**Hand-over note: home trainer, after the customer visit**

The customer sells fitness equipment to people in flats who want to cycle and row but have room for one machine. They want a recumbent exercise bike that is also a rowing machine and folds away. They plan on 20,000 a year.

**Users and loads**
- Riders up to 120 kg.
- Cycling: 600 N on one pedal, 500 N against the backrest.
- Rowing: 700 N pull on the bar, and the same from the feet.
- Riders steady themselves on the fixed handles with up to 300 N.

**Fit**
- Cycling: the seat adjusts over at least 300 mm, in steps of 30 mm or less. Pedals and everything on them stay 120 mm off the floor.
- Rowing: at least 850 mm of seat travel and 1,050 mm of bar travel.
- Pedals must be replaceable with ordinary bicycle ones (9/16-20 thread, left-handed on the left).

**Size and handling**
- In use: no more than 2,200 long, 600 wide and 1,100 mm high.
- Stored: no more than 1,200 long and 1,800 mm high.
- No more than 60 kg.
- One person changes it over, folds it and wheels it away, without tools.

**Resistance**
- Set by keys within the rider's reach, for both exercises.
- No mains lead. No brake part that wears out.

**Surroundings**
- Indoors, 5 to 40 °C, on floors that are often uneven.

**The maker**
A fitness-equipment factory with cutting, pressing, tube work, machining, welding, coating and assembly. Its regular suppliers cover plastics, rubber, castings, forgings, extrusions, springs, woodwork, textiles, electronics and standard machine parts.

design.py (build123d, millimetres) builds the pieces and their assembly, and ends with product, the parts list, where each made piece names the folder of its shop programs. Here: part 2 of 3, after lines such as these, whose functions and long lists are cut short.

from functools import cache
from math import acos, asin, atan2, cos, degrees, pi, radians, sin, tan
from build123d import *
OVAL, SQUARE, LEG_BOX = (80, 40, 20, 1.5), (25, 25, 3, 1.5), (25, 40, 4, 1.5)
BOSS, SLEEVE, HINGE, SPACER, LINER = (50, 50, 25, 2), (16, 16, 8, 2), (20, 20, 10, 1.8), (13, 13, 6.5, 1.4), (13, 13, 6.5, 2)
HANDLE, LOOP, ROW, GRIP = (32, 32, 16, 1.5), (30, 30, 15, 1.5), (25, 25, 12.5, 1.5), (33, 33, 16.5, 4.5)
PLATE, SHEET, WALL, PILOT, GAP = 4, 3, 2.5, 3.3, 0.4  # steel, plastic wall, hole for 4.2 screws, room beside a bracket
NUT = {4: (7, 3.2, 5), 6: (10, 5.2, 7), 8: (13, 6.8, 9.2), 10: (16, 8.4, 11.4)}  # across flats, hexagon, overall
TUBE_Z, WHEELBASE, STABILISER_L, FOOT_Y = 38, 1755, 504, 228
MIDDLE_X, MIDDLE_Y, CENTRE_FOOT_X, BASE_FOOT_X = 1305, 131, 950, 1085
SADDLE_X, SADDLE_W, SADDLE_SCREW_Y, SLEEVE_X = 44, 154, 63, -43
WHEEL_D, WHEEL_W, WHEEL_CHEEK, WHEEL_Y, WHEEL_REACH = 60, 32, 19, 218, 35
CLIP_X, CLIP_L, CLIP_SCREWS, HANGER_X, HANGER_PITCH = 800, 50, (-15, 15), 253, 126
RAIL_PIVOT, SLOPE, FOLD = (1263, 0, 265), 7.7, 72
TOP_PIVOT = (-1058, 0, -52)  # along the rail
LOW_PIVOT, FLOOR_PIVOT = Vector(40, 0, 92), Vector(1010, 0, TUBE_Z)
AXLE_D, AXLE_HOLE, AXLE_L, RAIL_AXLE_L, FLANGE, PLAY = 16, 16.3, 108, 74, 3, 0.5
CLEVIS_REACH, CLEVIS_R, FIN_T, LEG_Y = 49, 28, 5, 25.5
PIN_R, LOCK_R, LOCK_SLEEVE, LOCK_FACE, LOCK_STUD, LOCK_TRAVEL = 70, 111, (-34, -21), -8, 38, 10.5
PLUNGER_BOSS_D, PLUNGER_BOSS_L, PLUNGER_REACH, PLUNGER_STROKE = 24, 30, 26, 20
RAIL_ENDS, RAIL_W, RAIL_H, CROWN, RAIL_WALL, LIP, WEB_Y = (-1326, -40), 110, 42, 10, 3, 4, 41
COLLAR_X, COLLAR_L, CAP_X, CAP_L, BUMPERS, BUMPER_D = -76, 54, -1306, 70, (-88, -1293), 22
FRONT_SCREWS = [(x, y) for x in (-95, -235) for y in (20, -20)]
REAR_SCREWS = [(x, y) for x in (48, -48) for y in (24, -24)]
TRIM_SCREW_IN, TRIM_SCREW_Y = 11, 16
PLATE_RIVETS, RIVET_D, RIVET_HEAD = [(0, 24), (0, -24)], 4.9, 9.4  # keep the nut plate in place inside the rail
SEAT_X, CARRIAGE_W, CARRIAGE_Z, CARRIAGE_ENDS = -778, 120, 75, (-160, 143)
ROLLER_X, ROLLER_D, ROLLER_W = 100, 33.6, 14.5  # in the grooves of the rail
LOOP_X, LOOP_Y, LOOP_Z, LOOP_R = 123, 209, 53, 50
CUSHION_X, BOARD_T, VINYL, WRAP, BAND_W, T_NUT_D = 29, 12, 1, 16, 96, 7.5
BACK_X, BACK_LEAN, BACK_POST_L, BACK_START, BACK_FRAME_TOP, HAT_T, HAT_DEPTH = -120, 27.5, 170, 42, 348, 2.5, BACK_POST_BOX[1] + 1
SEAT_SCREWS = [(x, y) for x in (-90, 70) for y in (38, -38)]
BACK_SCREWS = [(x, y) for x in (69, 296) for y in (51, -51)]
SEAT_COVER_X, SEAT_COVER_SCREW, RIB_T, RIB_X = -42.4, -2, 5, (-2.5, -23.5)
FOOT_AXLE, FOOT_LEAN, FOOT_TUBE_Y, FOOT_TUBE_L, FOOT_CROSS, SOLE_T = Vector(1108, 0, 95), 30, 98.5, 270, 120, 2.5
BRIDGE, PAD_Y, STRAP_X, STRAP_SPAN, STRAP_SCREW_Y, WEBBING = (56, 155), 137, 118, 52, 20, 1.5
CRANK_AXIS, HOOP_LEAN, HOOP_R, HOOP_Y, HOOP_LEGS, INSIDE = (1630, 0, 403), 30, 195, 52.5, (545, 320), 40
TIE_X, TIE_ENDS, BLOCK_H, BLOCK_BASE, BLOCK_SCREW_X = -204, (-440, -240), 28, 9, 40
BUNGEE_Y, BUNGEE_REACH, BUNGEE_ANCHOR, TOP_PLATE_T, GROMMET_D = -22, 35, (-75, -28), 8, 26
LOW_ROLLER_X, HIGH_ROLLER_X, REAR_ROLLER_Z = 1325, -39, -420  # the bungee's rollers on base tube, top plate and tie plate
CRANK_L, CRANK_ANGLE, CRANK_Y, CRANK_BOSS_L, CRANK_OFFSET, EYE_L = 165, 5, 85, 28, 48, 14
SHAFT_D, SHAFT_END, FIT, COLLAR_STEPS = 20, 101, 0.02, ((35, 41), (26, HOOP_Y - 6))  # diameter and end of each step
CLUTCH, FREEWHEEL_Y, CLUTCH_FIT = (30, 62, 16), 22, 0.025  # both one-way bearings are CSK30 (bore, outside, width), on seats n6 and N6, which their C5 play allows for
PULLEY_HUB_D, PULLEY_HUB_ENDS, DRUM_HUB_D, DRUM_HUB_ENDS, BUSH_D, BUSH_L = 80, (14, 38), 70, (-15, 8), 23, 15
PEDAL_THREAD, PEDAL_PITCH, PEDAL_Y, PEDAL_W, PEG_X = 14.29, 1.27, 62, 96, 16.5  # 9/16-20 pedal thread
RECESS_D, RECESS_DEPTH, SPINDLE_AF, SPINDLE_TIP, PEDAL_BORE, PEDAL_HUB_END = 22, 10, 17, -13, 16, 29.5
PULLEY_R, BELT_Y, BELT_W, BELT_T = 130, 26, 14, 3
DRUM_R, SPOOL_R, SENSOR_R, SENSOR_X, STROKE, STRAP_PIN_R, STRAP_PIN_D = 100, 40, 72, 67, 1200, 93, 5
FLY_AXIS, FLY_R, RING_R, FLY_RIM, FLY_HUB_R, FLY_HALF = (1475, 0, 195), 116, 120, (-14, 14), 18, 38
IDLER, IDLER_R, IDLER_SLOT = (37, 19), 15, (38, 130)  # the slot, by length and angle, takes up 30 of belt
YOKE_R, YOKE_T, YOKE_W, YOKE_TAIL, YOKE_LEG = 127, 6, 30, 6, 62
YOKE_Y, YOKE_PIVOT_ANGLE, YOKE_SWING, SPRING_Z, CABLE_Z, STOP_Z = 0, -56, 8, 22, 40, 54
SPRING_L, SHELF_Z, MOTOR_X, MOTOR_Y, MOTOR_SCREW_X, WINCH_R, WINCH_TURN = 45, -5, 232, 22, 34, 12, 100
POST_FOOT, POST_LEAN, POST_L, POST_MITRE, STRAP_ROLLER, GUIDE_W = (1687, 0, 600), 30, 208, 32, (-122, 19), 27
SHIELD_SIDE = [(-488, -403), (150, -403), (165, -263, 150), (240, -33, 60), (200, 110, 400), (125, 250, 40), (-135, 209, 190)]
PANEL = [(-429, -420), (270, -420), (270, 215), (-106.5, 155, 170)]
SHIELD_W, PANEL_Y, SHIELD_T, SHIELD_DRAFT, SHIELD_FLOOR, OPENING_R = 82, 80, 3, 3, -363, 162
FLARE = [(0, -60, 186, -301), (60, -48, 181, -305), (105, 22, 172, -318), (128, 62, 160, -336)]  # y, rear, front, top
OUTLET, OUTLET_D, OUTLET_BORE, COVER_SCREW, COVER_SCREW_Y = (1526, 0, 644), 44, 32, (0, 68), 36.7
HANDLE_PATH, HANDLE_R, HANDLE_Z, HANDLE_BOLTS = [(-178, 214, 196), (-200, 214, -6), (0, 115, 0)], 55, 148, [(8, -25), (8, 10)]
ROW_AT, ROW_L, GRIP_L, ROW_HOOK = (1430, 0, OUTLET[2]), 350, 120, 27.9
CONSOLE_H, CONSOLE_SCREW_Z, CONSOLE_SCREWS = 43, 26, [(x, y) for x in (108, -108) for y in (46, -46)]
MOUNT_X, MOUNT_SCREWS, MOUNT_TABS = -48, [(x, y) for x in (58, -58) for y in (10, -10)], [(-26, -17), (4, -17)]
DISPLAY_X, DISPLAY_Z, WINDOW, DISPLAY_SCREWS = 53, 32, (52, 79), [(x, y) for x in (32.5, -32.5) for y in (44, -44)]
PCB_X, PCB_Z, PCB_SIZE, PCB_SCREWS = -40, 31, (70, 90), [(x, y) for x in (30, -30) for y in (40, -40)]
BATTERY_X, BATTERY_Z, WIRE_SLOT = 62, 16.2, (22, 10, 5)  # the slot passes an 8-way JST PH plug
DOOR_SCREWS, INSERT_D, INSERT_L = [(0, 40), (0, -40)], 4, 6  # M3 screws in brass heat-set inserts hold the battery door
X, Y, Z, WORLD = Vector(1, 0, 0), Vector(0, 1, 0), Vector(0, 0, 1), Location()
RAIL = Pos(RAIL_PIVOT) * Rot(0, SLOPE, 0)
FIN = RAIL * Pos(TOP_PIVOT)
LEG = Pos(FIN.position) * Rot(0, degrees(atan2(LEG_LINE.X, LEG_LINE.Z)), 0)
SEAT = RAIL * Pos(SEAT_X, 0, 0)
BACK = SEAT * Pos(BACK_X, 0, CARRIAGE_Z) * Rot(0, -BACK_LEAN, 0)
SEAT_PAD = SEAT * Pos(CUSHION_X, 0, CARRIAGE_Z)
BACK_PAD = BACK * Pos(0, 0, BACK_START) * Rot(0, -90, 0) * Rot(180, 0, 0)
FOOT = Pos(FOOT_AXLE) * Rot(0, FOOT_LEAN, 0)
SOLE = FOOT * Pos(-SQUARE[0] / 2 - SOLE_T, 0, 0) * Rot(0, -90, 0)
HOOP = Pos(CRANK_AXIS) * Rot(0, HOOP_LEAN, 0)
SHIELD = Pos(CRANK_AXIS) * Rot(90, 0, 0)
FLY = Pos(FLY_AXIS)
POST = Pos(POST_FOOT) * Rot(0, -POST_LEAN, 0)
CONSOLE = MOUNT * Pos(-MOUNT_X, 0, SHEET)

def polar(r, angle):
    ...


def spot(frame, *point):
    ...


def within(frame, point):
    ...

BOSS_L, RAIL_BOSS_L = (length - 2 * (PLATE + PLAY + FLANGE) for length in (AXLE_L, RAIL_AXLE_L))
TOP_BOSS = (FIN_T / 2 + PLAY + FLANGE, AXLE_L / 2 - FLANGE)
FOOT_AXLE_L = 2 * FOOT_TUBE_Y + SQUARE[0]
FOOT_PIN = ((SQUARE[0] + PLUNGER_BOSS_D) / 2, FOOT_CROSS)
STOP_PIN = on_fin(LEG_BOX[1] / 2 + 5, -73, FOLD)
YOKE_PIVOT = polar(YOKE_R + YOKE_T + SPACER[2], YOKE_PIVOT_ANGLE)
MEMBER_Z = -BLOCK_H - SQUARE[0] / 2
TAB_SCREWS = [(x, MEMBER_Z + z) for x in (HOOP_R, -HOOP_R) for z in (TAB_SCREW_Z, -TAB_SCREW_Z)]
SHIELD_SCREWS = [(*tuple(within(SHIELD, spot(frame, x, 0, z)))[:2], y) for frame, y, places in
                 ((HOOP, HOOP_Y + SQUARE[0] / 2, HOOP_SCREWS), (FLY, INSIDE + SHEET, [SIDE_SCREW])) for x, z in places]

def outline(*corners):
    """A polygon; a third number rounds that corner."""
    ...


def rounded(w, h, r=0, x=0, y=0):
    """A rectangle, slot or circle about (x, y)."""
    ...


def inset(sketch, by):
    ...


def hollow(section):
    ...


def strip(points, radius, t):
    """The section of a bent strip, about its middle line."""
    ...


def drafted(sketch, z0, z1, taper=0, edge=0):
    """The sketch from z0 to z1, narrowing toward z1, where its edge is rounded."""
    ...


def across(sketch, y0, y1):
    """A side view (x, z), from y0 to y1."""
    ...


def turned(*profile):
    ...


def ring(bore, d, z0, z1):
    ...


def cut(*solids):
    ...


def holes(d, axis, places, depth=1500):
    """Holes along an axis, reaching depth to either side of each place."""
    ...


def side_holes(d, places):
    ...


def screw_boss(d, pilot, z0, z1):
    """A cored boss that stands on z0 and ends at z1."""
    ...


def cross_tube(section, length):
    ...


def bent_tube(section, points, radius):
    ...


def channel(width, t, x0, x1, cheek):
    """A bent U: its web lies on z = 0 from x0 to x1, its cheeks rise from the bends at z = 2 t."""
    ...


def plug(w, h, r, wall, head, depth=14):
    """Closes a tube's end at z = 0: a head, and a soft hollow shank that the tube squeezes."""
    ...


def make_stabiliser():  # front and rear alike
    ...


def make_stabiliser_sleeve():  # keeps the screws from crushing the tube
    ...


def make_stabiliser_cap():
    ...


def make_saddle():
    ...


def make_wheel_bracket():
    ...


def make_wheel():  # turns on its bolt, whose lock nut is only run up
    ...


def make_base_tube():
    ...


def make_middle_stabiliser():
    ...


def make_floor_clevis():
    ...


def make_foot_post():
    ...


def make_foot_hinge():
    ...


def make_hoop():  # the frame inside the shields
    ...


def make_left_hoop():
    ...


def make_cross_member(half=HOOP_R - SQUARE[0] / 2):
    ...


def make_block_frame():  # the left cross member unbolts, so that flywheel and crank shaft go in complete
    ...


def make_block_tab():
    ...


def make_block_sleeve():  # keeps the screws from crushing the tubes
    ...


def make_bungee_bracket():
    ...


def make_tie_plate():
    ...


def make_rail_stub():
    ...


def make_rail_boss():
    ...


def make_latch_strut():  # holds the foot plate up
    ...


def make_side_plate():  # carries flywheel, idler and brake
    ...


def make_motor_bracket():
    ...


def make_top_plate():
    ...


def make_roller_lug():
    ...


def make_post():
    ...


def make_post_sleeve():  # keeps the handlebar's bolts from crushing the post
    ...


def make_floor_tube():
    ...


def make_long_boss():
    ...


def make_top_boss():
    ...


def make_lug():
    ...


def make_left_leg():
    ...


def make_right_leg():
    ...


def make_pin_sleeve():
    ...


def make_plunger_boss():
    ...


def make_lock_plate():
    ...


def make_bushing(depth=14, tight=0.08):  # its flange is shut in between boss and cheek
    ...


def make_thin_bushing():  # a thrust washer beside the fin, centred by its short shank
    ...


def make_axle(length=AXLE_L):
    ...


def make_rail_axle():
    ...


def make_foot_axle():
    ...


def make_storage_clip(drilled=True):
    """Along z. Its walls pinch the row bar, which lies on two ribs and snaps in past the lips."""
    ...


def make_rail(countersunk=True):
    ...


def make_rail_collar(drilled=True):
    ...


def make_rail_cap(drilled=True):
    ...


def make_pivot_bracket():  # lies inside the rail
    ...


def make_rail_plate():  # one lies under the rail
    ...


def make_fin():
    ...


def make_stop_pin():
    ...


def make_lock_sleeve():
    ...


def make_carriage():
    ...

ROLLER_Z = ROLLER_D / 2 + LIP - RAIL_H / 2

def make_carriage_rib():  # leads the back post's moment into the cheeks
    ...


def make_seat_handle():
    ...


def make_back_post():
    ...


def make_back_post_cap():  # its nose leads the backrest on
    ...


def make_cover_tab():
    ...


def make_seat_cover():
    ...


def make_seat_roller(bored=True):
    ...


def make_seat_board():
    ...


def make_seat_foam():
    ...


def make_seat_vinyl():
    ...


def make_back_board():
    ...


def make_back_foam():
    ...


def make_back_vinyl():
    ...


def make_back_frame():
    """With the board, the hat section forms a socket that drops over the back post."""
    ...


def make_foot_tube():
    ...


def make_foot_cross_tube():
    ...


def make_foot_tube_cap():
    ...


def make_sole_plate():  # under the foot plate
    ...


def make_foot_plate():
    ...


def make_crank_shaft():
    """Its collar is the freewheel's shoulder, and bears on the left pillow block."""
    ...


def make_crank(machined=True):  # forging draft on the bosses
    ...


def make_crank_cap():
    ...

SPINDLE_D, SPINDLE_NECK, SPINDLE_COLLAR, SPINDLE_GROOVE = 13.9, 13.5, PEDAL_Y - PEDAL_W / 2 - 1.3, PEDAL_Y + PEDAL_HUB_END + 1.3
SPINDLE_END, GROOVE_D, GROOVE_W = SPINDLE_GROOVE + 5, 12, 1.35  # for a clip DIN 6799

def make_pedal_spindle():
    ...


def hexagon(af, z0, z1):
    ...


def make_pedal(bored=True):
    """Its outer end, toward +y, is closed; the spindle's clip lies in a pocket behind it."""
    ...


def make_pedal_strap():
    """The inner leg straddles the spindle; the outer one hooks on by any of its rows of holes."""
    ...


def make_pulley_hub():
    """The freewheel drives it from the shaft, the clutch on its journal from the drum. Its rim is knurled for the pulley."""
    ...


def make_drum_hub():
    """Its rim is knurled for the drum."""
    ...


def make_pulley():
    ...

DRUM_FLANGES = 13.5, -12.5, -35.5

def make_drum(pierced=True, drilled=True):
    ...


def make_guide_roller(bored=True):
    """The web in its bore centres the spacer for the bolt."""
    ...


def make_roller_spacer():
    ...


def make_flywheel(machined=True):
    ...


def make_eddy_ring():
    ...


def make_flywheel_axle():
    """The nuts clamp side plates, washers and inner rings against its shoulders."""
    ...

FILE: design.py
def arc_band(r0, r1, a0, a1):
    return hollow((2 * r1, 2 * r1, r1, r1 - r0)) & outline((0, 0), polar(2 * r1, a0), polar(2 * r1, a1))


def make_yoke():
    with BuildPart() as p:
        side = arc_band(YOKE_R, YOKE_R + YOKE_T, YOKE_PIVOT_ANGLE - YOKE_TAIL, 0) + rounded(YOKE_T, YOKE_LEG, 0, YOKE_R + YOKE_T / 2, YOKE_LEG / 2)
        add(across(side, -YOKE_W / 2, YOKE_W / 2))
        holes(6.6, X, [(0, 0, SPRING_Z)])
        holes(3, X, [(0, 0, CABLE_Z)])
    return p.part


def make_yoke_tube():  # turns on its bolt, whose lock nut is only run up
    return cross_tube(SPACER, 2 * INSIDE - 2 * PLAY)


def make_yoke_spring():
    return drafted(hollow((16, 16, 8, 1.2)), 0, SPRING_L)


# Shields and covers
@cache
def shield_body(wall=0):
    with BuildPart() as p:
        add(drafted(inset(outline(*SHIELD_SIDE), wall), 0, SHIELD_W - wall, SHIELD_DRAFT, 20 - wall))
        cut(drafted(inset(outline(*PANEL), -wall - 2), 90 - wall, PANEL_Y - wall, 10))
        loft([Pos(0, 0, y - wall * (y == FLARE[-1][0])) * outline((a + wall, -403 + wall), (b - wall, -403 + wall), (b - wall, top - wall, 26 - wall), (a + wall + 20, top - wall, 36 - wall))
              for y, a, b, top in FLARE], ruled=True)
    return p.part


def screw_wells(wall=0):
    return [drafted(rounded(*[11.5 + 2 * wall] * 2, 5.75 + wall, x, y), 84, z + WALL - wall, 1) for x, y, z in SHIELD_SCREWS]


@cache
def make_right_shield():
    def notch(frame, x, z, w, h, depth):
        return SHIELD.inverse() * frame * Pos(x, 1, z) * Rot(90, 0, 0) * drafted(rounded(w, h), 0, depth + 1, 1)

    with BuildPart() as p:
        add(shield_body())
        cut(shield_body(SHIELD_T))
        add([well & drafted(rounded(1200, 1200), 0, PANEL_Y - 1) for well in screw_wells(WALL)])
        cut(*screw_wells(), drafted(rounded(900, 100, 0, -150, SHIELD_FLOOR - 48.5), -1, 140, 1))
        holes(4.5, Z, [s[:2] for s in SHIELD_SCREWS])
        holes(2 * OPENING_R, Z, [(0, 0)])
        cut(notch(WORLD, MIDDLE_X, TUBE_Z, 86, 46, 90), notch(WORLD, 1180, TUBE_Z, 60, 46, 42), notch(WORLD, 1770, TUBE_Z, 150, 54, 140), notch(WORLD, 1640, 630, 210, 80, 35),
            notch(HOOP, -220, -287, 24, 60, 27), notch(FOOT, 80, FOOT_CROSS, 24, 28, 3))
    return p.part


def make_left_shield():
    return make_right_shield().mirror(Plane.XY)


DISC_BARB = -SHIELD_T - 0.7


def make_disc():
    """Six tabs snap into the shield."""
    r = OPENING_R - GAP
    with BuildPart() as p:
        add(turned((r - 1.8, 1), (r, 1), (r, DISC_BARB + 0.9), (r + 0.9, DISC_BARB), (r - 0.4, -9), (r - 1.5, -9)))
        extrude(Sketch() + [rounded(400, w, y=y) for y, w in ((0, 40), (140, 20), (-140, 20))], 20, both=True, mode=Mode.INTERSECT)
        add(turned((12, -2), (20.5, -2), (21, 5), (28, 5), (34, -4), (59, -8), (61, -5.5), (147, 6), (149, 8.5), (166, 2.5), (167.9, 1.2), (168, 0), (r - 1.9, 0), (r - 2.2, 1.8), (149.8, 5.4),
                   (148, 3.4), (62, -8.2), (60, -10.6), (32, -6.4), (26.6, 2.5), (23.3, 2.5), (22.8, -4.5), (12, -4.5)))
        with PolarLocations(0, 8):
            add(drafted(rounded(7.5, 1.8, 0, 17.8), -2, 3.5, 1))
        cut(drafted(rounded(8, 12, 0, -169), 0, 5))
    return p.part


def roof(lift):
    """The shields' back, grown by lift, seen along the post."""
    return POST.inverse() * Pos(CRANK_AXIS) * across(inset(outline(*SHIELD_SIDE), -lift), -100, 100)


def ridge():
    half = drafted(outline(*SHIELD_SIDE), 0, 100, SHIELD_DRAFT)
    return POST.inverse() * SHIELD * (half + half.mirror(Plane.XY))


@cache
def top_cover_body(wall=0):
    plan = outline((-292, -27, 32), (-205, -59, 240), (80, -61, 46), (80, 61, 46), (-205, 59, 240), (-292, 27, 32))
    x, _, z = Vector(OUTLET) - Vector(POST_FOOT)
    with BuildPart() as pod:
        add(drafted(inset(outline((-180, -35), (64, -42), (64, 42), (-180, 35)), wall), -10, 200, 3))
        add(Rot(0, POST_LEAN, 0) * across(inset(outline((x, -90), (100, -90), (100, 50), (x, z + 45)), wall), -60, 60), mode=Mode.INTERSECT)
        fillet(pod.edges().filter_by(lambda e: e.center().Z > 0), 7 - wall)
    with BuildPart() as p:
        add([drafted(inset(plan, step + wall), -10, 130, 2) & roof(lift - wall) for step, lift in ((0, 5), (11, 10))] + [pod.part])
    return p.part


def make_top_cover(drilled=True):
    with BuildPart() as p:
        add(top_cover_body())
        cut(top_cover_body(WALL), ridge(), drafted(rounded(OVAL[0] + 5, OVAL[1] + 5, OVAL[2] + 2.5), 0, 150, 0.6))
        if drilled:
            holes(OUTLET_D, spot(Rot(0, POST_LEAN, 0), *X), [within(POST, OUTLET)], 6)
            side_holes(7.5, [COVER_SCREW])
    return p.part


def make_outlet():
    """A seat for the strap's stop. The strap passes free of it from 6 degrees down to 28 up."""
    r, bore = OUTLET_D / 2 - 0.1, OUTLET_BORE / 2
    return turned((bore + 0.6, -8, 0.5), (r - 2.7, -8), (r - 2.3, 2, 1.5), (r + 3.8, 2), (r + 4, 0), (r, 0), (r, -3), (r - 0.2, -10.5), (bore + 0.6, -10.5, 0.5), (bore, -9.25))


# Handles
HANDLEBAR_PATH = HANDLE_PATH + [(x, -y, z) for x, y, z in HANDLE_PATH[::-1]]
EYE_PATH, EYE_R, EYE_D = [(ROW[2], 9, 0), (33, 9, 0), (33, -9, 0), (ROW[2], -9, 0)], 7.5, 5


def make_handlebar():
    return bent_tube(HANDLE, HANDLEBAR_PATH, HANDLE_R)


def make_handlebar_bracket():
    with BuildPart() as p:
        add(channel(OVAL[1] + 2 * (SHEET + GAP), SHEET, -37, 22, outline((-37, 2 * SHEET), (22, 2 * SHEET), (22, 47, 8), (-37, 47, 8))))
        side_holes(9, [(z, OVAL[0] / 2 + SHEET - x) for x, z in HANDLE_BOLTS])
    return p.part


def make_handlebar_plug():
    return plug(*HANDLE, HANDLE[0])


def make_row_bar():
    return cross_tube(ROW, ROW_L)


def make_row_eye():
    with BuildPart() as p:
        with BuildLine() as path:
            FilletPolyline(*EYE_PATH, radius=EYE_R)
        sweep(Plane(EYE_PATH[0], z_dir=X) * rounded(EYE_D, EYE_D, EYE_D / 2), path.line)
    return p.part


def make_grip():
    return cross_tube(GRIP, GRIP_L)


def make_row_plug():
    return plug(*ROW, GRIP[0] - 1)


# Console
def barrel(length, middle, end, r):
    with BuildSketch() as s:
        with BuildLine():
            x, y = length / 2, end / 2
            for k in (1, -1):
                ThreePointArc((-k * (x - 6), k * y), (0, k * middle / 2), (k * (x - 6), k * y))
                ThreePointArc((k * (x - 6), k * y), (k * x, 0), (k * (x - 6), -k * y))
        make_face()
        fillet(s.vertices(), r)
    return s.sketch


def console_outlines(wall=0):
    return barrel(264 - 2 * wall, 176 - 2 * wall, 130 - 1.6 * wall, 22 - wall), inset(outline((-137, -70, 24), (-75, -92, 300), (-12, -99, 10), (-12, 99, 10), (-75, 92, 300), (-137, 70, 24)), wall)


@cache
def console_body(wall=0):
    body, collar = console_outlines(wall)
    return drafted(body, SHEET, CONSOLE_H - wall, 3, 11 - wall) + drafted(collar, SHEET, 34 - wall, 3, 9 - wall)

def make_console_front():
    with BuildPart() as p:
        z, bezel = CONSOLE_H - WALL, barrel(232, 148, 104, 13)
        add([console_body(), drafted(bezel, CONSOLE_H, CONSOLE_H + 1.5, 20) - drafted(inset(bezel, 4), CONSOLE_H + 1.5, CONSOLE_H, 20)])
        cut(console_body(WALL), drafted(rounded(*WINDOW, 1, DISPLAY_X), z, CONSOLE_H), drafted(rounded(7, 14, 2, 8), z, CONSOLE_H))
        add([Pos(x, y, 0) * screw_boss(8.4, PILOT, z, CONSOLE_SCREW_Z + WALL) for x, y in CONSOLE_SCREWS])
        add([Pos(DISPLAY_X + x, y, 0) * screw_boss(6, 2.3, z, DISPLAY_Z) for x, y in DISPLAY_SCREWS])
        add([Pos(PCB_X + x, y, 0) * screw_boss(6, 2.3, z, PCB_Z) for x, y in PCB_SCREWS])
    return p.part


def battery_pocket(wall=0):
    return drafted(rounded(68 + 2 * wall, 64 + 2 * wall, 2 + wall, BATTERY_X), 0, BATTERY_Z + wall, 1)


def console_wells(wall=0):
    return [drafted(rounded(*[10 + 2 * wall] * 2, 5 + wall, x, y), 0, CONSOLE_SCREW_Z + wall, 1) for x, y in CONSOLE_SCREWS]


def make_console_back():
    with BuildPart() as p:
        add([drafted(s, SHEET, 0, 3) for s in console_outlines()] + [battery_pocket(WALL), *console_wells(WALL)])
        posts, inserts = [(MOUNT_X + x, y) for x, y in MOUNT_SCREWS], [(BATTERY_X + x, y) for x, y in DOOR_SCREWS]
        add([Pos(x, y, 0) * screw_boss(8, PILOT, SHEET, 13) for x, y in posts])
        add([Pos(x, y, 0) * screw_boss(2 * INSERT_D, INSERT_D, SHEET, INSERT_L + 2) for x, y in inserts])
        cut(battery_pocket(), *console_wells())
        holes(PILOT, Z, posts)
        holes(INSERT_D, Z, inserts)
        holes(4.5, Z, CONSOLE_SCREWS)
        add(drafted(inset(rounded(*WIRE_SLOT, MOUNT_X), -2), 0, -SHEET, 1))  # keeps the wires off the bracket
        cut(drafted(rounded(*WIRE_SLOT, MOUNT_X), SHEET, -SHEET, 1))
        holes(9, Z, [(BATTERY_X - 26, 0)])  # passes the plug of the cells
    return p.part


def make_battery_door():
    with BuildPart() as p:
        add(drafted(rounded(76, 94, 12), 0, WALL, 5))
        holes(3.6, Z, DOOR_SCREWS)
    return p.part


def make_console_bracket():
    with BuildPart() as p:
        add(channel(OVAL[1] + 2 * (SHEET + GAP), SHEET, -68, 68, outline((-68, 2 * SHEET), (68, 2 * SHEET), (68, 20, 4), (14, 29, 10), (-36, 29, 10), (-68, 20, 4))))
        side_holes(4.5, [(x, SHEET - z) for x, z in MOUNT_TABS])
        holes(4.5, Z, MOUNT_SCREWS)
        cut(drafted(inset(rounded(*WIRE_SLOT), -3), 0, SHEET))
    return p.part


def make_circuit_board():
    with BuildPart() as p:
        extrude(rounded(*PCB_SIZE), 1.6)
        holes(3.2, Z, PCB_SCREWS)
    return p.part


# Bought parts
@cache
def screw(d, length):
    r, k = 0.875 * d, 0.55 * d
    return turned((0, -length), (d / 2 - 0.6, -length), (d / 2, 0.6 - length), (d / 2, 0), (r, 0), (r, 0.15 * k), (0.9 * r, 0.4 * k), (0.4 * r, k), (0, k)) - hexagon(0.6 * d, 0.4 * k, k)


@cache
def tapping(length=13, d=4.2):
    return turned((0, -length), (0.1 * d, -length), (d / 2, 0.8 * d - length), (d / 2, 0), (0.95 * d, 0), (0.95 * d, 0.48 * d), (0.6 * d, 0.83 * d), (0, 0.83 * d))


def pan_screw(d, length):
    r, k = 0.93 * d, 0.8 * d
    return turned((0, -length), (0.38 * d, -length), (d / 2, 0.12 * d - length), (d / 2, 0), (r, 0), (r, 0.45 * k), (0.57 * r, k), (0, k))


@cache
def nut(d, locking=True):
    af, h, top = NUT[d]
    body = hexagon(af, 0, h) - ring(0, d, 0, h)
    return body + ring(d, af - 1, h, top) if locking else body


@cache
def bearing(bore, race, d, width):
    """Inner and outer ring; the shields lie back from the faces."""
    return ring(bore, race, 0, width), ring(race + 0.2, d - 3, 0.3, width - 0.3) + ring(d - 4, d, 0, width)


def pillow_block():
    with BuildPart() as p:  # KP004
        add([across(rounded(100, BLOCK_BASE, 0, y=BLOCK_BASE / 2 - BLOCK_H), -10, 10), across(outline((-27, -BLOCK_H), (27, -BLOCK_H), (26, 26, 25), (-26, 26, 25)), -9, 9)])
        side_holes(28.2, [(0, 0)])
        holes(10, Z, [(x, 0) for x in (BLOCK_SCREW_X, -BLOCK_SCREW_X)])
    return p.part


def pillow_block_ring():  # one of its two set screws is left off
    with BuildPart() as p:
        add(ring(SHAFT_D, 28, -6, 15))
        holes(5, X, [(SHAFT_D / 2, 0, 12)], 5)
    return p.part


def one_way(bore, d, width):
    """Inner and outer ring of a one-way bearing, with its track."""
    race = bore + 9
    inner, outer = bearing(bore, race, d, width)
    return inner + ring(bore, race + 7, 4, width - 4), outer - ring(bore, race + 7.2, 3.9, width - 3.9)


def plunger():
    """Body and pin of an indexing plunger, z = 0 at the body's nose, the pin out."""
    body = ring(10.1, 16, 0, PLUNGER_BOSS_L) + (hexagon(19, PLUNGER_BOSS_L, 42) - ring(0, 10.1, 0, 42))
    pin = turned((0, -PLUNGER_REACH), (4, -PLUNGER_REACH), (5, 1 - PLUNGER_REACH), (5, 42), (9, 42), (9, 52), (0, 52))
    return body, pin + across(outline((-36, 57, 2), (-8, 48), (8, 48), (36, 57, 2), (36, 64, 3), (-36, 64, 3)), -9, 9) - ring(8, 13, 63, 64)


LOCK_GROOVE = LOCK_SLEEVE[0] - LOCK_SLEEVE[1] - LOCK_TRAVEL


def e_clip(groove, d, t):
    return ring(groove, d, 0, t) - drafted(rounded(d, 0.83 * groove, 0, d / 2), 0, t)


def lock_knob():
    with BuildPart() as p:
        add(turned((0, -LOCK_STUD), (5, -LOCK_STUD), (5, 0), (11, 0), (13, 6), (30, 8, 3), (30, 22, 4), (8, 23), (8, 22), (0, 22)))
        holes(16, Z, [polar(35.5, 45 * k) for k in range(8)])
        cut(ring(7, 12, LOCK_GROOVE - 0.95, LOCK_GROOVE))
    return p.part


def rubber_foot(d, h, hole=4.4):
    return turned((hole / 2, 0), (d / 2, 0), (d / 2 - 1, h, 2), (hole, h), (hole, 4), (hole / 2, 4))


def rivet_nut():  # without the bulge that setting raises behind the wall
    return turned((3.2, GAP), (5, GAP), (5, 0), (4.5, 0), (4.5, -12), (3, -12), (3, -4), (3.2, -4))


def blind_rivet(bore=2.4):  # without its set head
    return turned((bore / 2, 0), (RIVET_HEAD / 2, 0), (RIVET_D / 2, (RIVET_HEAD - RIVET_D) / 2), (RIVET_D / 2, 10), (bore / 2, 10))


def pedal_bush():
    return turned((7, -11), (PEDAL_BORE / 2 + 0.02, -11), (PEDAL_BORE / 2 + 0.02, 0), (11, 0), (11, 1), (7, 1, 0.9))


def grommet():  # snaps in from under the top plate, so it goes in after welding and coating; the slits between its barbs are left off
    r, t = GROMMET_D / 2, TOP_PLATE_T
    return turned((10.5, -t - 2), (16, -t - 2), (16, -t), (r - 0.1, -t), (r - 0.1, 0.1), (r + 0.5, 0.1), (r - 0.9, 3), (11.5, 3), (11.5, -t), (10.5, -t))


def cable_clip():
    with BuildPart() as p:
        add([drafted(rounded(18, 18, 2), 0, 2), drafted(rounded(12, 10), 2, 12, 0, 3)])
        side_holes(8, [(0, 6)])
    return p.part


def levelling_foot():
    return turned((0, 0), (25, 0, 2), (25, 7, 3), (8, 10), (4, 10), (4, 35), (0, 35))


def wire_loop(length, width, r, d=4):
    with BuildPart() as p:
        path = rounded(length, width, r, y=width / 2).wire()
        sweep(Plane(path @ 0, z_dir=path % 0) * rounded(d, d, d / 2), path)
    return p.part


def foot_strap():
    with BuildPart() as p:
        half = [(8, WEBBING / 2), (STRAP_SPAN, WEBBING / 2), (STRAP_SPAN, 36)]
        extrude(Plane.YZ * strip([*half, (0, 48), *[(-y, z) for y, z in half[::-1]]], 12, WEBBING), 25, both=True)
        holes(6.4, Z, [(0, y) for y in (STRAP_SCREW_Y, -STRAP_SCREW_Y)], 5)
    return p.part


def belt():  # its ribs are left off
    """It wraps hub and pulley; the idler presses on its back."""
    crank = Vector(CRANK_AXIS) - Vector(FLY_AXIS)
    with BuildPart() as p:
        for t, mode in ((BELT_T, Mode.ADD), (0, Mode.SUBTRACT)):
            wheels = [(Vector(0, 0), FLY_HUB_R + t), (Vector(IDLER), t - IDLER_R - BELT_T), (Vector(crank.X, crank.Z), PULLEY_R + t)]
            runs = []
            for (a, ra), (b, rb) in zip(wheels, wheels[1:] + wheels[:1]):
                out = (b - a).normalized().rotate(Axis.Z, -degrees(acos((ra - rb) / (b - a).length)))
                runs.append(Edge.make_line(a + out * ra, b + out * rb))
            arcs = [Edge.make_tangent_arc(a @ 1, a % 1, b @ 0) for a, b in zip(runs, runs[1:] + runs[:1])]
            extrude(Plane.XZ * Face(Wire(runs + arcs)), BELT_W / 2, both=True, mode=mode)
    return p.part


def gear_motor():
    with BuildPart() as p:
        add([drafted(rounded(82, 30, 3), 0, 3), across(rounded(52, 48, 8, y=24), -16, 16)])
        holes(6.6, Z, [(x, 0) for x in (MOTOR_SCREW_X, -MOTOR_SCREW_X)])
        holes(6.1, Y, [(0, -16, CABLE_Z - WINCH_R - SHELF_Z)], 10)
    return p.part


def strap_end():
    """The row strap's stop, which seats in the outlet, and its sewn-in ring."""
    with BuildPart() as p:
        add([Rot(0, -90, 0) * turned((0, 0), (19, 0), (19, 7, 2), (0, 7)), across(rounded(20, 7, 3.5, -12), -9, 9), Pos(-18, 0, 0) * Rot(0, 0, 90) * wire_loop(26, 18, 8)])
    return p.part


def snap_hook(length):
    """Its body along x, open on top, and the sprung wire gate that shuts it."""
    gate = Pos(17, 0, 8) * Rot(0, 90, 0) * ring(0, 1.5, -9, 7)
    return Rot(90, 0, 0) * Rot(0, 0, -90) * wire_loop(16, length, 7.9, 5) - across(rounded(14, 8, 0, 17, 8), -3, 3) - gate, gate


def display():
    with BuildPart() as p:
        add([drafted(rounded(70, 93), -1.6, 0), drafted(rounded(51, 78, 1), 0, CONSOLE_H - DISPLAY_Z)])
        holes(3.2, Z, DISPLAY_SCREWS)
    return p.part


def battery_holder():
    return drafted(rounded(63, 58), 0, 15) - drafted(rounded(59.5, 50.3), 1.5, 15)


# Placing
def at(frame, *points, way=Z):
    return [frame * Plane(p, z_dir=way).location for p in points]


def pair(frame, x, y, z, out=1):
    """Left and right, each with z pointing outward."""
    return [frame * Pos(x, s * y, z) * Rot(-90 * s * out, 0, 0) for s in (1, -1)]


def sides(frame, x, y, z):
    return [frame * Pos(x, s * y, z) for s in (1, -1)]


def each(piece, *places):
    return [place * piece for group in places for place in group]


def moved(places, *by):
    return [place * Pos(*by) for place in places]


def lowered():
    """How far the foot plate swings until its bridge lies on the floor clevis."""
    line = FOOT_AXLE - FLOOR_PIVOT
    return FOOT_LEAN + 90 + degrees(atan2(line.Z, line.X) - asin((CLEVIS_R + SQUARE[0] / 2 + SOLE_T + SHEET) / line.length))


if __name__ == "__main__":
    UPRIGHT, FLIP, ABOUT, LEFTWARD = Rot(0, -90, 0), Rot(180, 0, 0), Rot(0, 0, 180), Rot(-90, 0, 0)
    rear, front, middle = Pos(0, 0, TUBE_Z), Pos(WHEELBASE, 0, TUBE_Z) * ABOUT, Pos(MIDDLE_X, 0, TUBE_Z)
    low, floor, under = Pos(LOW_PIVOT), Pos(FLOOR_PIVOT), TUBE_Z - OVAL[2]
    sleeves = sides(front, 0, SADDLE_SCREW_Y, 0) + sides(rear, 0, SADDLE_SCREW_Y, 0)
    wheels = moved(sides(Pos(WHEELBASE + OVAL[2], 0, TUBE_Z) * Rot(0, 90, 0), 0, WHEEL_Y, 0), 0, 0, OVAL[2])
    level_feet = sides(WORLD, 0, FOOT_Y, 0) + [Pos(x, 0, 0) for x in (CENTRE_FOOT_X, BASE_FOOT_X)] + sides(WORLD, MIDDLE_X, MIDDLE_Y - 24, 0) + sides(WORLD, WHEELBASE, FOOT_Y, 0)
    axle_ends = [e for frame, length in ((floor, AXLE_L), (low, AXLE_L), (LEG, AXLE_L), (RAIL, RAIL_AXLE_L), (FOOT, FOOT_AXLE_L)) for e in pair(frame, 0, length / 2, 0)]
    bushings = [e for frame, y in ((RAIL, RAIL_BOSS_L / 2), (floor, BOSS_L / 2), (low, BOSS_L / 2), (LEG, TOP_BOSS[1])) for e in pair(frame, 0, y, 0)]
    plungers = [LEG * Pos(0, 12, -PIN_R) * LEFTWARD * Rot(0, 0, 90), FOOT * Pos(FOOT_PIN[0], 14, FOOT_PIN[1]) * LEFTWARD * Rot(0, 0, 90), pair(SEAT, 0, CARRIAGE_W / 2, 0)[1]]
    bumpers = [e for x in BUMPERS for e in pair(RAIL, x, WEB_Y, 0)]
    rail_floor, post_bolts = RAIL * Pos(0, 0, -RAIL_H / 2), [POST * Pos(x, 0, HANDLE_Z + z) * LEFTWARD for x, z in HANDLE_BOLTS]
    rear_screws = [(TOP_PIVOT[0] + x, y) for x, y in REAR_SCREWS]
    ribs = [BACK * Pos(x, 0, -(SHEET + polar(x + RIB_T / 2, BACK_LEAN)[1]) / cos(radians(BACK_LEAN))) * UPRIGHT for x in RIB_X]
    rollers = [e for x in (ROLLER_X, -ROLLER_X) for e in pair(SEAT, x, CARRIAGE_W / 2 - SHEET - 1, ROLLER_Z)]
    seat_cover, cover_tab = BACK * Pos(-3.5, 0, 0) * UPRIGHT, BACK * Pos(SEAT_COVER_X + WALL + SHEET, 0, SEAT_COVER_SCREW) * UPRIGHT
    straps = [SOLE * Pos(STRAP_X, PAD_Y, SHEET), SOLE * Pos(STRAP_X, -PAD_Y, SHEET) * ABOUT]
    strap_screws = [e for s in straps for e in sides(s, 0, STRAP_SCREW_Y, WEBBING)]
    shaft = Pos(CRANK_AXIS) * Rot(0, 90 + CRANK_ANGLE, 0)
    cranks = [shaft * Pos(0, CRANK_Y, 0) * LEFTWARD * ABOUT, shaft * Pos(0, -CRANK_Y, 0) * Rot(90, 0, 0)]
    spindles = moved(cranks, CRANK_L, 0, CRANK_OFFSET + EYE_L / 2)
    pedals = [Pos(spot(s, 0, 0, PEDAL_Y)) * turn for s, turn in zip(spindles, (WORLD, ABOUT))]
    pedal_bushes = [at(p, (0, y, 0), way=side)[0] for p in pedals for y, side in ((-PEDAL_W / 2, -Y), (PEDAL_HUB_END, Y))]
    drum, fly, members = Pos(CRANK_AXIS) * LEFTWARD, FLY * LEFTWARD, sides(HOOP, 0, HOOP_Y, MEMBER_Z)
    block_screws = [m * Pos(x, 0, 0) for m in members for x in (BLOCK_SCREW_X, -BLOCK_SCREW_X)]
    tab_screws = [HOOP * Pos(x, HOOP_Y, z) * LEFTWARD for x, z in TAB_SCREWS]
    reeds = at(HOOP * Pos(0, 0, -BLOCK_H), (SENSOR_X, HOOP_Y), (SENSOR_X, -HOOP_Y), (-SENSOR_X, -HOOP_Y))
    magnets = [shaft * LEFTWARD * Pos(x, 0, BELT_Y + 9) for x in (SENSOR_R, -SENSOR_R)] + [drum * Pos(*polar(SENSOR_R, 120 * k), DRUM_FLANGES[2] - 3) for k in range(3)]
    hub, strap_roller = shaft * LEFTWARD, Pos(POST_FOOT) * Pos(STRAP_ROLLER[0], 0, STRAP_ROLLER[1])
    bungee_brackets = [Pos(LOW_ROLLER_X, BUNGEE_Y, TUBE_Z + OVAL[2]), Pos(POST_FOOT) * Pos(HIGH_ROLLER_X, BUNGEE_Y, -TOP_PLATE_T) * Rot(0, 180, 0),
                       HOOP * Pos(TIE_X + PLATE, BUNGEE_Y, REAR_ROLLER_Z) * Rot(0, 90, 0)]
    guides = [strap_roller] + [Pos(spot(b, 0, 0, BUNGEE_REACH)) * Rot(0, HOOP_LEAN, 0) for b in bungee_brackets]
    guide_faces = [face for g in guides for face in pair(g, 0, GUIDE_W / 2, 0)]
    guide_cheeks = moved(guide_faces[:2], 0, 0, 2 + SHEET) + moved(guide_faces[2:], 0, 0, 4)
    lug_y, idler, yoke_pivot = GUIDE_W / 2 + 2 + SHEET, FLY * Pos(IDLER[0], 0, IDLER[1]) * LEFTWARD, FLY * Pos(YOKE_PIVOT[0], 0, YOKE_PIVOT[1])
    knob, hangers = LEG * Pos(LOCK_SLEEVE[0], 0, -LOCK_R) * UPRIGHT, at(rear, *[(HANGER_X + k * HANGER_PITCH, 0, OVAL[2]) for k in (0, 1)])
    spring = FLY * Pos(YOKE_R + YOKE_T, YOKE_Y, SPRING_Z) * Rot(0, 90, 0)
    spring_seats, yoke_stop = [spring, spring * Pos(0, 0, SPRING_L) * FLIP], pair(FLY, YOKE_R - 3, INSIDE + SHEET, STOP_Z)[1]
    motor, clip = FLY * Pos(MOTOR_X, MOTOR_Y, SHELF_Z), HOOP * Rot(0, -40, 0) * Pos(HOOP_R, -INSIDE, 0) * LEFTWARD
    motor_screws, cover_screws = at(motor, (MOTOR_SCREW_X, 0), (-MOTOR_SCREW_X, 0)), pair(POST, COVER_SCREW[0], COVER_SCREW_Y, COVER_SCREW[1])
    winch = FLY * Pos(MOTOR_X, YOKE_Y, CABLE_Z - WINCH_R) * LEFTWARD
    shield_screws = [at(SHIELD, (x, y, s * (z + WALL)), way=s * Z)[0] for x, y, z in SHIELD_SCREWS for s in (-1, 1)]
    handle_bracket = POST * Pos(OVAL[0] / 2 + SHEET, 0, HANDLE_Z) * UPRIGHT

    handlebar, row = Pos(spot(handle_bracket, 0, 0, -HANDLE[2])), Pos(ROW_AT)
    tips = [at(handlebar, a, way=Vector(a) - Vector(b))[0] for a, b in (HANDLEBAR_PATH[:2], HANDLEBAR_PATH[:-3:-1])]
    outlet, bracket_y = Pos(OUTLET) * UPRIGHT, OVAL[2] + SHEET + GAP
    strap_stop = outlet * Pos(0, 0, -8) * Rot(0, 90, 0)
    pcb = CONSOLE * Pos(PCB_X, 0, PCB_Z) * FLIP
    console_plug = POST * Pos(-12, 0, HANDLE_Z + 10)
    holder, door = (CONSOLE * Pos(BATTERY_X, 0, z) * FLIP for z in (BATTERY_Z, 0))
    plunger_body, plunger_pin = plunger()
    inner_ring, outer_ring = bearing(10, 15.6, 26, 8)
    hook, gate = snap_hook(spot(strap_stop, -31.4, 0, 0).X - ROW_AT[0] - ROW_HOOK)

    assembly = Compound(children=[
        middle * make_base_tube(),  # Base tube
        *each(make_middle_stabiliser(), [middle * Rot(0, 0, a) for a in (90, -90)]),  # Middle stabiliser
        floor * Pos(CLEVIS_REACH, 0, 0) * UPRIGHT * make_floor_clevis(),  # Floor clevis
        *each(make_saddle(), [front, rear]),  # Saddle
        *each(nut(10, False), [s * Pos(SADDLE_X, 0, 0) * Rot(0, 90, 0) for s in sleeves]),  # Saddle nut
        Pos(FOOT_AXLE) * UPRIGHT * make_foot_post(),  # Foot post
        FOOT * make_foot_hinge(),  # Foot hinge
        *each(make_side_plate(), sides(FLY, 0, INSIDE + SHEET / 2, 0)),  # Side plate
        yoke_stop * Pos(0, 0, -SHEET) * FLIP * nut(6, False),  # Yoke stop nut
        HOOP * Pos(0, HOOP_Y, 0) * make_left_hoop(),  # Left hoop
        HOOP * Pos(0, -HOOP_Y, 0) * make_hoop(),  # Hoop
        members[0] * make_block_frame(),  # Block frame
        members[1] * make_cross_member(),  # Cross member
        *each(make_block_tab(), [members[0] * LEFTWARD * turn * Pos(HOOP_R, 0, SQUARE[0] / 2) for turn in (WORLD, ABOUT)]),  # Block tab
        *each(make_block_sleeve(), [b * Rot(90, 0, 0) for b in block_screws + tab_screws]),  # Block sleeve
        HOOP * Pos(TIE_X + PLATE, 0, sum(TIE_ENDS) / 2) * UPRIGHT * make_tie_plate(),  # Tie plate
        *each(make_bungee_bracket(), bungee_brackets),  # Bungee bracket
        Pos(RAIL_PIVOT) * make_rail_stub(),  # Rail stub
        RAIL * make_rail_boss(),  # Rail boss
        FOOT * Pos(FOOT_PIN[0], 0, FOOT_PIN[1]) * make_latch_strut(),  # Latch strut
        FLY * make_motor_bracket(),  # Motor bracket
        *each(nut(6, False), [m * FLIP * Pos(0, 0, SHEET) for m in motor_screws]),  # Motor nut
        Pos(POST_FOOT) * Pos(0, 0, -TOP_PLATE_T / 2) * make_top_plate(),  # Top plate
        *each(make_roller_lug(), sides(Pos(POST_FOOT), 0, lug_y - SHEET / 2, 0)),  # Roller lug
        POST * make_post(),  # Post
        *each(make_post_sleeve(), [b * Rot(90, 0, 0) for b in post_bolts]),  # Post sleeve
        *each(make_stabiliser(), [front, rear]),  # Stabiliser
        *each(make_stabiliser_sleeve(), sleeves),  # Stabiliser sleeve
        *each(screw(10, 100), [s * Pos(SLEEVE_X, 0, 0) * UPRIGHT for s in sleeves]),  # Stabiliser screw
        *each(make_stabiliser_cap(), *[pair(f, 0, y, 0) for f, y in ((middle, MIDDLE_Y), (front * ABOUT, STABILISER_L / 2), (rear, STABILISER_L / 2))]),  # Stabiliser cap
        *each(make_wheel_bracket(), wheels),  # Wheel bracket
        *each(make_wheel(), [w * Pos(0, 0, WHEEL_REACH) * LEFTWARD for w in wheels]),  # Wheel
        *each(screw(10, 50), [pair(w, 0, WHEEL_CHEEK, WHEEL_REACH)[k] for k, w in enumerate(wheels)]),  # Wheel bolt
        *each(nut(10), [pair(w, 0, WHEEL_CHEEK, WHEEL_REACH)[1 - k] for k, w in enumerate(wheels)]),  # Wheel nut
        *each(nut(8, False) + ring(8, 22, NUT[8][1] - 1.5, NUT[8][1]), moved(level_feet, 0, 0, under - NUT[8][1])),  # Foot nut
        *each(levelling_foot(), level_feet),  # Levelling foot
        rear * make_floor_tube(),  # Floor tube
        *each(make_long_boss(), [floor, low]),  # Long boss
        *each(make_lug(), sides(low, 0, (AXLE_L - PLATE) / 2, 0)),  # Lug
        rear * Pos(CLIP_X, 0, OVAL[2]) * Plane.YZ.location * make_storage_clip(),  # Storage clip
        *each(tapping(), at(rear, *[(CLIP_X + x, 0, OVAL[2] + SHEET) for x in CLIP_SCREWS])),  # Clip screw
        *each(screw(6, 16), moved(hangers, 0, 0, GAP + SHEET)),  # Hanger screw
        LEG * Pos(0, LEG_Y, 0) * Rot(0, 90, 0) * make_left_leg(),  # Left leg
        LEG * Pos(0, -LEG_Y, 0) * Rot(0, 90, 0) * make_right_leg(),  # Right leg
        *each(make_top_boss(), sides(LEG, 0, sum(TOP_BOSS) / 2, 0)),  # Top boss
        LEG * Pos(0, -12 - PLUNGER_BOSS_L / 2, -PIN_R) * make_pin_sleeve(),  # Pin sleeve
        pair(LEG, 0, 12 + PLUNGER_BOSS_L, -PIN_R)[1] * (ring(8, 12, -10, 0) + ring(0, SLEEVE[0], 0, 2)),  # Sleeve plug
        LEG * Pos(LOCK_FACE + PLATE, 0, -LOCK_R) * UPRIGHT * make_lock_plate(),  # Lock plate
        LEG * Pos(LOCK_FACE + PLATE, 0, -LOCK_R) * Rot(0, 90, 0) * nut(10, False),  # Knob nut
        *each(make_plunger_boss(), plungers),  # Plunger boss
        plungers[0] * plunger_body,  # Storage plunger
        plungers[0] * plunger_pin,  # Storage pin
        plungers[1] * plunger_body,  # Foot plunger
        plungers[1] * plunger_pin,  # Foot pin
        plungers[2] * plunger_body,  # Seat plunger
        plungers[2] * Pos(0, 0, PLUNGER_STROKE) * plunger_pin,  # Seat pin
        *each(make_bushing(), bushings),  # Bushing
        *each(make_thin_bushing(), pair(LEG, 0, TOP_BOSS[0], 0, -1)),  # Thin bushing
        *each(make_axle(), [f * LEFTWARD for f in (floor, low, LEG)]),  # Axle
        RAIL * LEFTWARD * make_rail_axle(),  # Rail axle
        FOOT * LEFTWARD * make_foot_axle(),  # Foot axle
        *each(ring(8.4, 20, 0, 2), axle_ends),  # Axle washer
        *each(screw(8, 16), moved(axle_ends, 0, 0, 2)),  # Axle screw
        RAIL * make_rail(),  # Rail
        rail_floor * Pos(0, 0, RAIL_WALL) * make_pivot_bracket(),  # Pivot bracket
        *each(make_rail_plate(), at(rail_floor, (TOP_PIVOT[0], 0, -PLATE), (TOP_PIVOT[0], 0, RAIL_WALL))),  # Rail plate
        *each(nut(8, False), at(rail_floor * Pos(0, 0, RAIL_WALL + PLATE), *FRONT_SCREWS, *rear_screws)),  # Rail nut
        *each(blind_rivet(), at(rail_floor * Pos(TOP_PIVOT[0], 0, 0), *PLATE_RIVETS)),  # Plate rivet
        FIN * make_fin(),  # Fin
        FIN * Pos(STOP_PIN[0], 0, STOP_PIN[1]) * make_stop_pin(),  # Stop pin
        LEG * Pos(0, 0, -LOCK_R) * make_lock_sleeve(),  # Lock sleeve
        knob * lock_knob(),  # Lock knob
        knob * Pos(0, 0, LOCK_GROOVE - 0.9) * e_clip(7, 14, 0.9),  # Knob clip
        *each(screw(8, 20), at(rail_floor, *FRONT_SCREWS, *[(x, y, -PLATE) for x, y in rear_screws], way=-Z)),  # Rail screw
        RAIL * Pos(COLLAR_X, 0, 0) * Rot(0, 90, 0) * Rot(0, 0, 90) * make_rail_collar(),  # Rail collar
        RAIL * Pos(CAP_X, 0, 0) * UPRIGHT * Rot(0, 0, -90) * make_rail_cap(),  # Rail cap
        *each(tapping(9.5), at(rail_floor, *[(x, s * TRIM_SCREW_Y, -WALL - 0.4) for x in (COLLAR_X + TRIM_SCREW_IN, CAP_X - TRIM_SCREW_IN) for s in (1, -1)], way=-Z)),  # Trim screw
        *each(rivet_nut(), bumpers, hangers),  # Rivet nut
        *each(rubber_foot(BUMPER_D, 10, 6.2), moved(bumpers, 0, 0, GAP)),  # Bumper
        *each(screw(6, 16), moved(bumpers, 0, 0, GAP + 4)),  # Bumper screw
        SEAT * Pos(0, 0, CARRIAGE_Z) * FLIP * make_carriage(),  # Carriage
        *each(make_carriage_rib(), ribs),  # Carriage rib
        *each(make_seat_handle(), [SEAT * Pos(0, 0, LOOP_Z) * turn for turn in (WORLD, ABOUT)]),  # Seat handle
        BACK * Pos(-HAT_DEPTH / 2, 0, 0) * UPRIGHT * make_back_post(),  # Back post
        BACK * Pos(-HAT_DEPTH / 2, 0, BACK_POST_L) * Rot(0, 0, 90) * make_back_post_cap(),  # Back post cap
        cover_tab * make_cover_tab(),  # Cover tab
        *each(nut(4, False), [s * FLIP * Pos(0, 0, WALL + SHEET) for s in shield_screws[6:]], [cover_tab * FLIP]),  # Cover nut
        seat_cover * make_seat_cover(),  # Seat cover
        cover_tab * Pos(0, 0, SHEET + WALL) * screw(4, 10),  # Seat cover screw
        *each(make_seat_roller(), rollers),  # Seat roller
        *each(inner_ring, moved(rollers, 0, 0, -8)),  # Roller inner ring
        *each(outer_ring, moved(rollers, 0, 0, -8)),  # Roller outer ring
        *each(ring(10.1, 16, 0, 1), rollers),  # Roller washer
        *each(screw(10, 25), [r * Pos(0, 0, -8) * FLIP for r in rollers]),  # Roller bolt
        *each(nut(10), moved(rollers, 0, 0, 1 + SHEET)),  # Roller nut
        SEAT_PAD * make_seat_board(),  # Seat board
        SEAT_PAD * make_seat_foam(),  # Seat foam
        SEAT_PAD * make_seat_vinyl(),  # Seat vinyl
        BACK_PAD * make_back_board(),  # Back board
        BACK_PAD * make_back_foam(),  # Back foam
        BACK_PAD * make_back_vinyl(),  # Back vinyl
        *each(ring(6, T_NUT_D, 3, BOARD_T) + ring(6, 19, BOARD_T, BOARD_T + 1.2), at(SEAT_PAD, *SEAT_SCREWS), at(BACK_PAD, *BACK_SCREWS)),  # T-nut
        *each(screw(6, 16), at(SEAT_PAD * Pos(0, 0, -SHEET), *SEAT_SCREWS, way=-Z), at(BACK_PAD * Pos(0, 0, -HAT_T), *BACK_SCREWS, way=-Z)),  # Cushion screw
        BACK * make_back_frame(),  # Back frame
        *each(make_foot_tube(), [f * UPRIGHT for f in sides(FOOT, 0, FOOT_TUBE_Y, 0)]),  # Foot tube
        FOOT * Pos(0, 0, FOOT_CROSS) * Rot(0, 0, 90) * make_foot_cross_tube(),  # Foot cross tube
        *each(make_foot_tube_cap(), sides(FOOT, 0, FOOT_TUBE_Y, FOOT_TUBE_L)),  # Foot tube cap
        *each(make_sole_plate(), [SOLE * Pos(0, 0, -SOLE_T / 2) * turn for turn in (WORLD, FLIP)]),  # Sole plate
        *each(nut(6, False), [s * FLIP * Pos(0, 0, WEBBING + SHEET + SOLE_T) for s in strap_screws]),  # Strap nut
        SOLE * make_foot_plate(),  # Foot plate
        *each(foot_strap(), straps),  # Foot strap
        *each(wire_loop(66, 36, 9), [s * Pos(0, 2.75 - STRAP_SPAN, 20) * Rot(125, 0, 0) for s in straps]),  # Strap ring
        *each(wire_loop(56, 5.6, 2.8), [s * Pos(0, STRAP_SPAN / 2, 42) * Rot(77, 0, 0) * Pos(0, -2.8, 0) for s in straps]),  # Strap buckle
        *each(ring(6.4, 12, 0, 1.6), strap_screws),  # Strap washer
        *each(screw(6, 16), moved(strap_screws, 0, 0, 1.6)),  # Strap screw
        hub * make_crank_shaft(),  # Crank shaft
        hub * Pos(0, 0, FREEWHEEL_Y) * one_way(*CLUTCH)[0],  # Freewheel inner ring
        hub * Pos(0, 0, FREEWHEEL_Y) * one_way(*CLUTCH)[1],  # Freewheel outer ring
        hub * make_pulley_hub(),  # Pulley hub

        hub * Pos(0, 0, -CLUTCH[2] / 2) * ring(SHAFT_D + FIT, BUSH_D + 2 * FIT, 0, BUSH_L),  # Hub bush

        hub * Pos(0, 0, BELT_Y) * make_pulley(),  # Pulley
        drum * Pos(0, 0, -CLUTCH[2] / 2) * one_way(*CLUTCH)[0],  # Clutch inner ring
        drum * Pos(0, 0, -CLUTCH[2] / 2) * one_way(*CLUTCH)[1],  # Clutch outer ring
        drum * make_drum_hub(),  # Drum hub
        drum * make_drum(),  # Drum
        drum * Pos(STRAP_PIN_R, 0, DRUM_FLANGES[1] - 1.5) * ring(3, STRAP_PIN_D, 0, 26),  # Strap pin
        *each(ring(0, 10, 0, 3), magnets),  # Sensor magnet
        *each(pillow_block(), sides(HOOP, 0, HOOP_Y, 0)),  # Pillow block
        *each(pillow_block_ring(), pair(HOOP, 0, HOOP_Y, 0)),  # Pillow block ring
        *each(ring(0, 5, -5, 0), [r * Pos((SHAFT_D - FIT) / 2 + 5, 0, 12) * Rot(0, 90, 0) for r in pair(HOOP, 0, HOOP_Y, 0)]),  # Set screw
        *each(screw(8, 45), moved(block_screws, 0, 0, SQUARE[0] / 2 + BLOCK_BASE), moved(tab_screws, 0, 0, SQUARE[0] / 2 + PLATE)),  # Block screw
        *each(nut(8), [b * Pos(0, 0, -SQUARE[0] / 2) * FLIP for b in block_screws + tab_screws]),  # Block nut
        *each(drafted(rounded(23, 22, 1) - rounded(4.4, 10.4, 2.2), 0, 6), reeds),  # Reed switch
        *each(tapping(), moved(reeds, 0, 0, 6)),  # Reed screw
        cranks[0] * make_crank(),  # Left crank
        cranks[1] * make_crank(),  # Right crank
        *each(ring(8.4, 21, 0, 4), moved(cranks, 0, 0, CRANK_BOSS_L - RECESS_DEPTH)),  # Crank washer
        *each(screw(8, 20), moved(cranks, 0, 0, CRANK_BOSS_L - RECESS_DEPTH + 4)),  # Crank screw
        *each(make_crank_cap(), moved(cranks, 0, 0, CRANK_BOSS_L)),  # Crank cap
        spindles[0] * make_pedal_spindle(),  # Left spindle
        spindles[1] * make_pedal_spindle(),  # Right spindle
        *each(e_clip(GROOVE_D, 23, 1.3), moved(spindles, 0, 0, SPINDLE_GROOVE)),  # Pedal clip
        *each(make_pedal(), pedals),  # Pedal
        *each(pedal_bush(), pedal_bushes),  # Pedal bush
        *each(make_pedal_strap(), pedals),  # Pedal strap
        fly * make_flywheel(),  # Flywheel
        fly * make_eddy_ring(),  # Eddy ring
        *each(inner_ring, pair(FLY, 0, FLY_HALF - 8, 0)),  # Flywheel inner ring
        *each(outer_ring, pair(FLY, 0, FLY_HALF - 8, 0)),  # Flywheel outer ring
        fly * make_flywheel_axle(),  # Flywheel axle
        *each(ring(10.5, 20, 0, 2), pair(FLY, 0, FLY_HALF, 0)),  # Flywheel washer
        *each(nut(10), pair(FLY, 0, INSIDE + SHEET, 0)),  # Flywheel nut
        pair(yoke_pivot, 0, INSIDE + SHEET, 0)[0] * screw(10, 100),  # Cross bolt
        pair(yoke_pivot, 0, INSIDE + SHEET, 0)[1] * nut(10),  # Cross nut
        FLY * Pos(0, BELT_Y, 0) * belt(),  # Belt
        idler * ring(10, 17, BELT_Y - 9, INSIDE),  # Idler hub
        idler * ring(17.2, 2 * IDLER_R, BELT_Y - 9, BELT_Y + 9),  # Idler roller
        idler * Pos(0, 0, INSIDE + SHEET) * screw(10, 25),  # Idler screw
        FLY * Pos(0, YOKE_Y, 0) * make_yoke(),  # Yoke
        yoke_pivot * make_yoke_tube(),  # Yoke tube
        *each(across(arc_band(YOKE_R - 5, YOKE_R, -5, 5), -YOKE_W / 2, YOKE_W / 2), [FLY * Pos(0, YOKE_Y, 0) * Rot(0, 7 + 11 * k, 0) for k in range(3)]),  # Brake magnet
        spring * make_yoke_spring(),  # Yoke spring
        *each(screw(6, 14), [s * FLIP * Pos(0, 0, t) for s, t in zip(spring_seats, (YOKE_T, SHEET))]),  # Spring seat screw
        *each(nut(6), spring_seats),  # Spring seat nut
        yoke_stop * screw(6, 45),  # Yoke stop screw
        motor * gear_motor(),  # Motor
        winch * (ring(0, 2 * WINCH_R, -5, 5) + ring(0, 6, 5, 16)),  # Motor winch
        *each(screw(6, 12), moved(motor_screws, 0, 0, 3)),  # Motor screw
        *each(make_guide_roller(), [g * LEFTWARD for g in guides]),  # Guide roller
        *each(inner_ring, moved(guide_faces, 0, 0, -8)),  # Guide inner ring
        *each(outer_ring, moved(guide_faces, 0, 0, -8)),  # Guide outer ring
        *each(make_roller_spacer(), guides),  # Roller spacer
        *each(ring(10.5, 20, 0, 2), guide_faces),  # Guide washer
        *each(screw(10, 50), guide_cheeks[::2]),  # Guide bolt
        *each(nut(10), guide_cheeks[1::2]),  # Guide nut
        Pos(POST_FOOT) * grommet(),  # Grommet
        clip * cable_clip(),  # Cable clip
        SHIELD * make_left_shield(),  # Left shield
        SHIELD * make_right_shield(),  # Right shield
        *each(tapping(9.5), shield_screws[:6]),  # Shield screw
        *each(screw(4, 10), shield_screws[6:]),  # Low shield screw
        *each(make_disc(), pair(HOOP, 0, PANEL_Y, 0)),  # Disc
        POST * make_top_cover(),  # Top cover
        *each(ring(4.4, 7, OVAL[2] - COVER_SCREW_Y, 0) + ring(4.4, 10, 0, 1), cover_screws),  # Cover spacer

        *each(tapping(25), moved(cover_screws, 0, 0, 1)),  # Cover screw
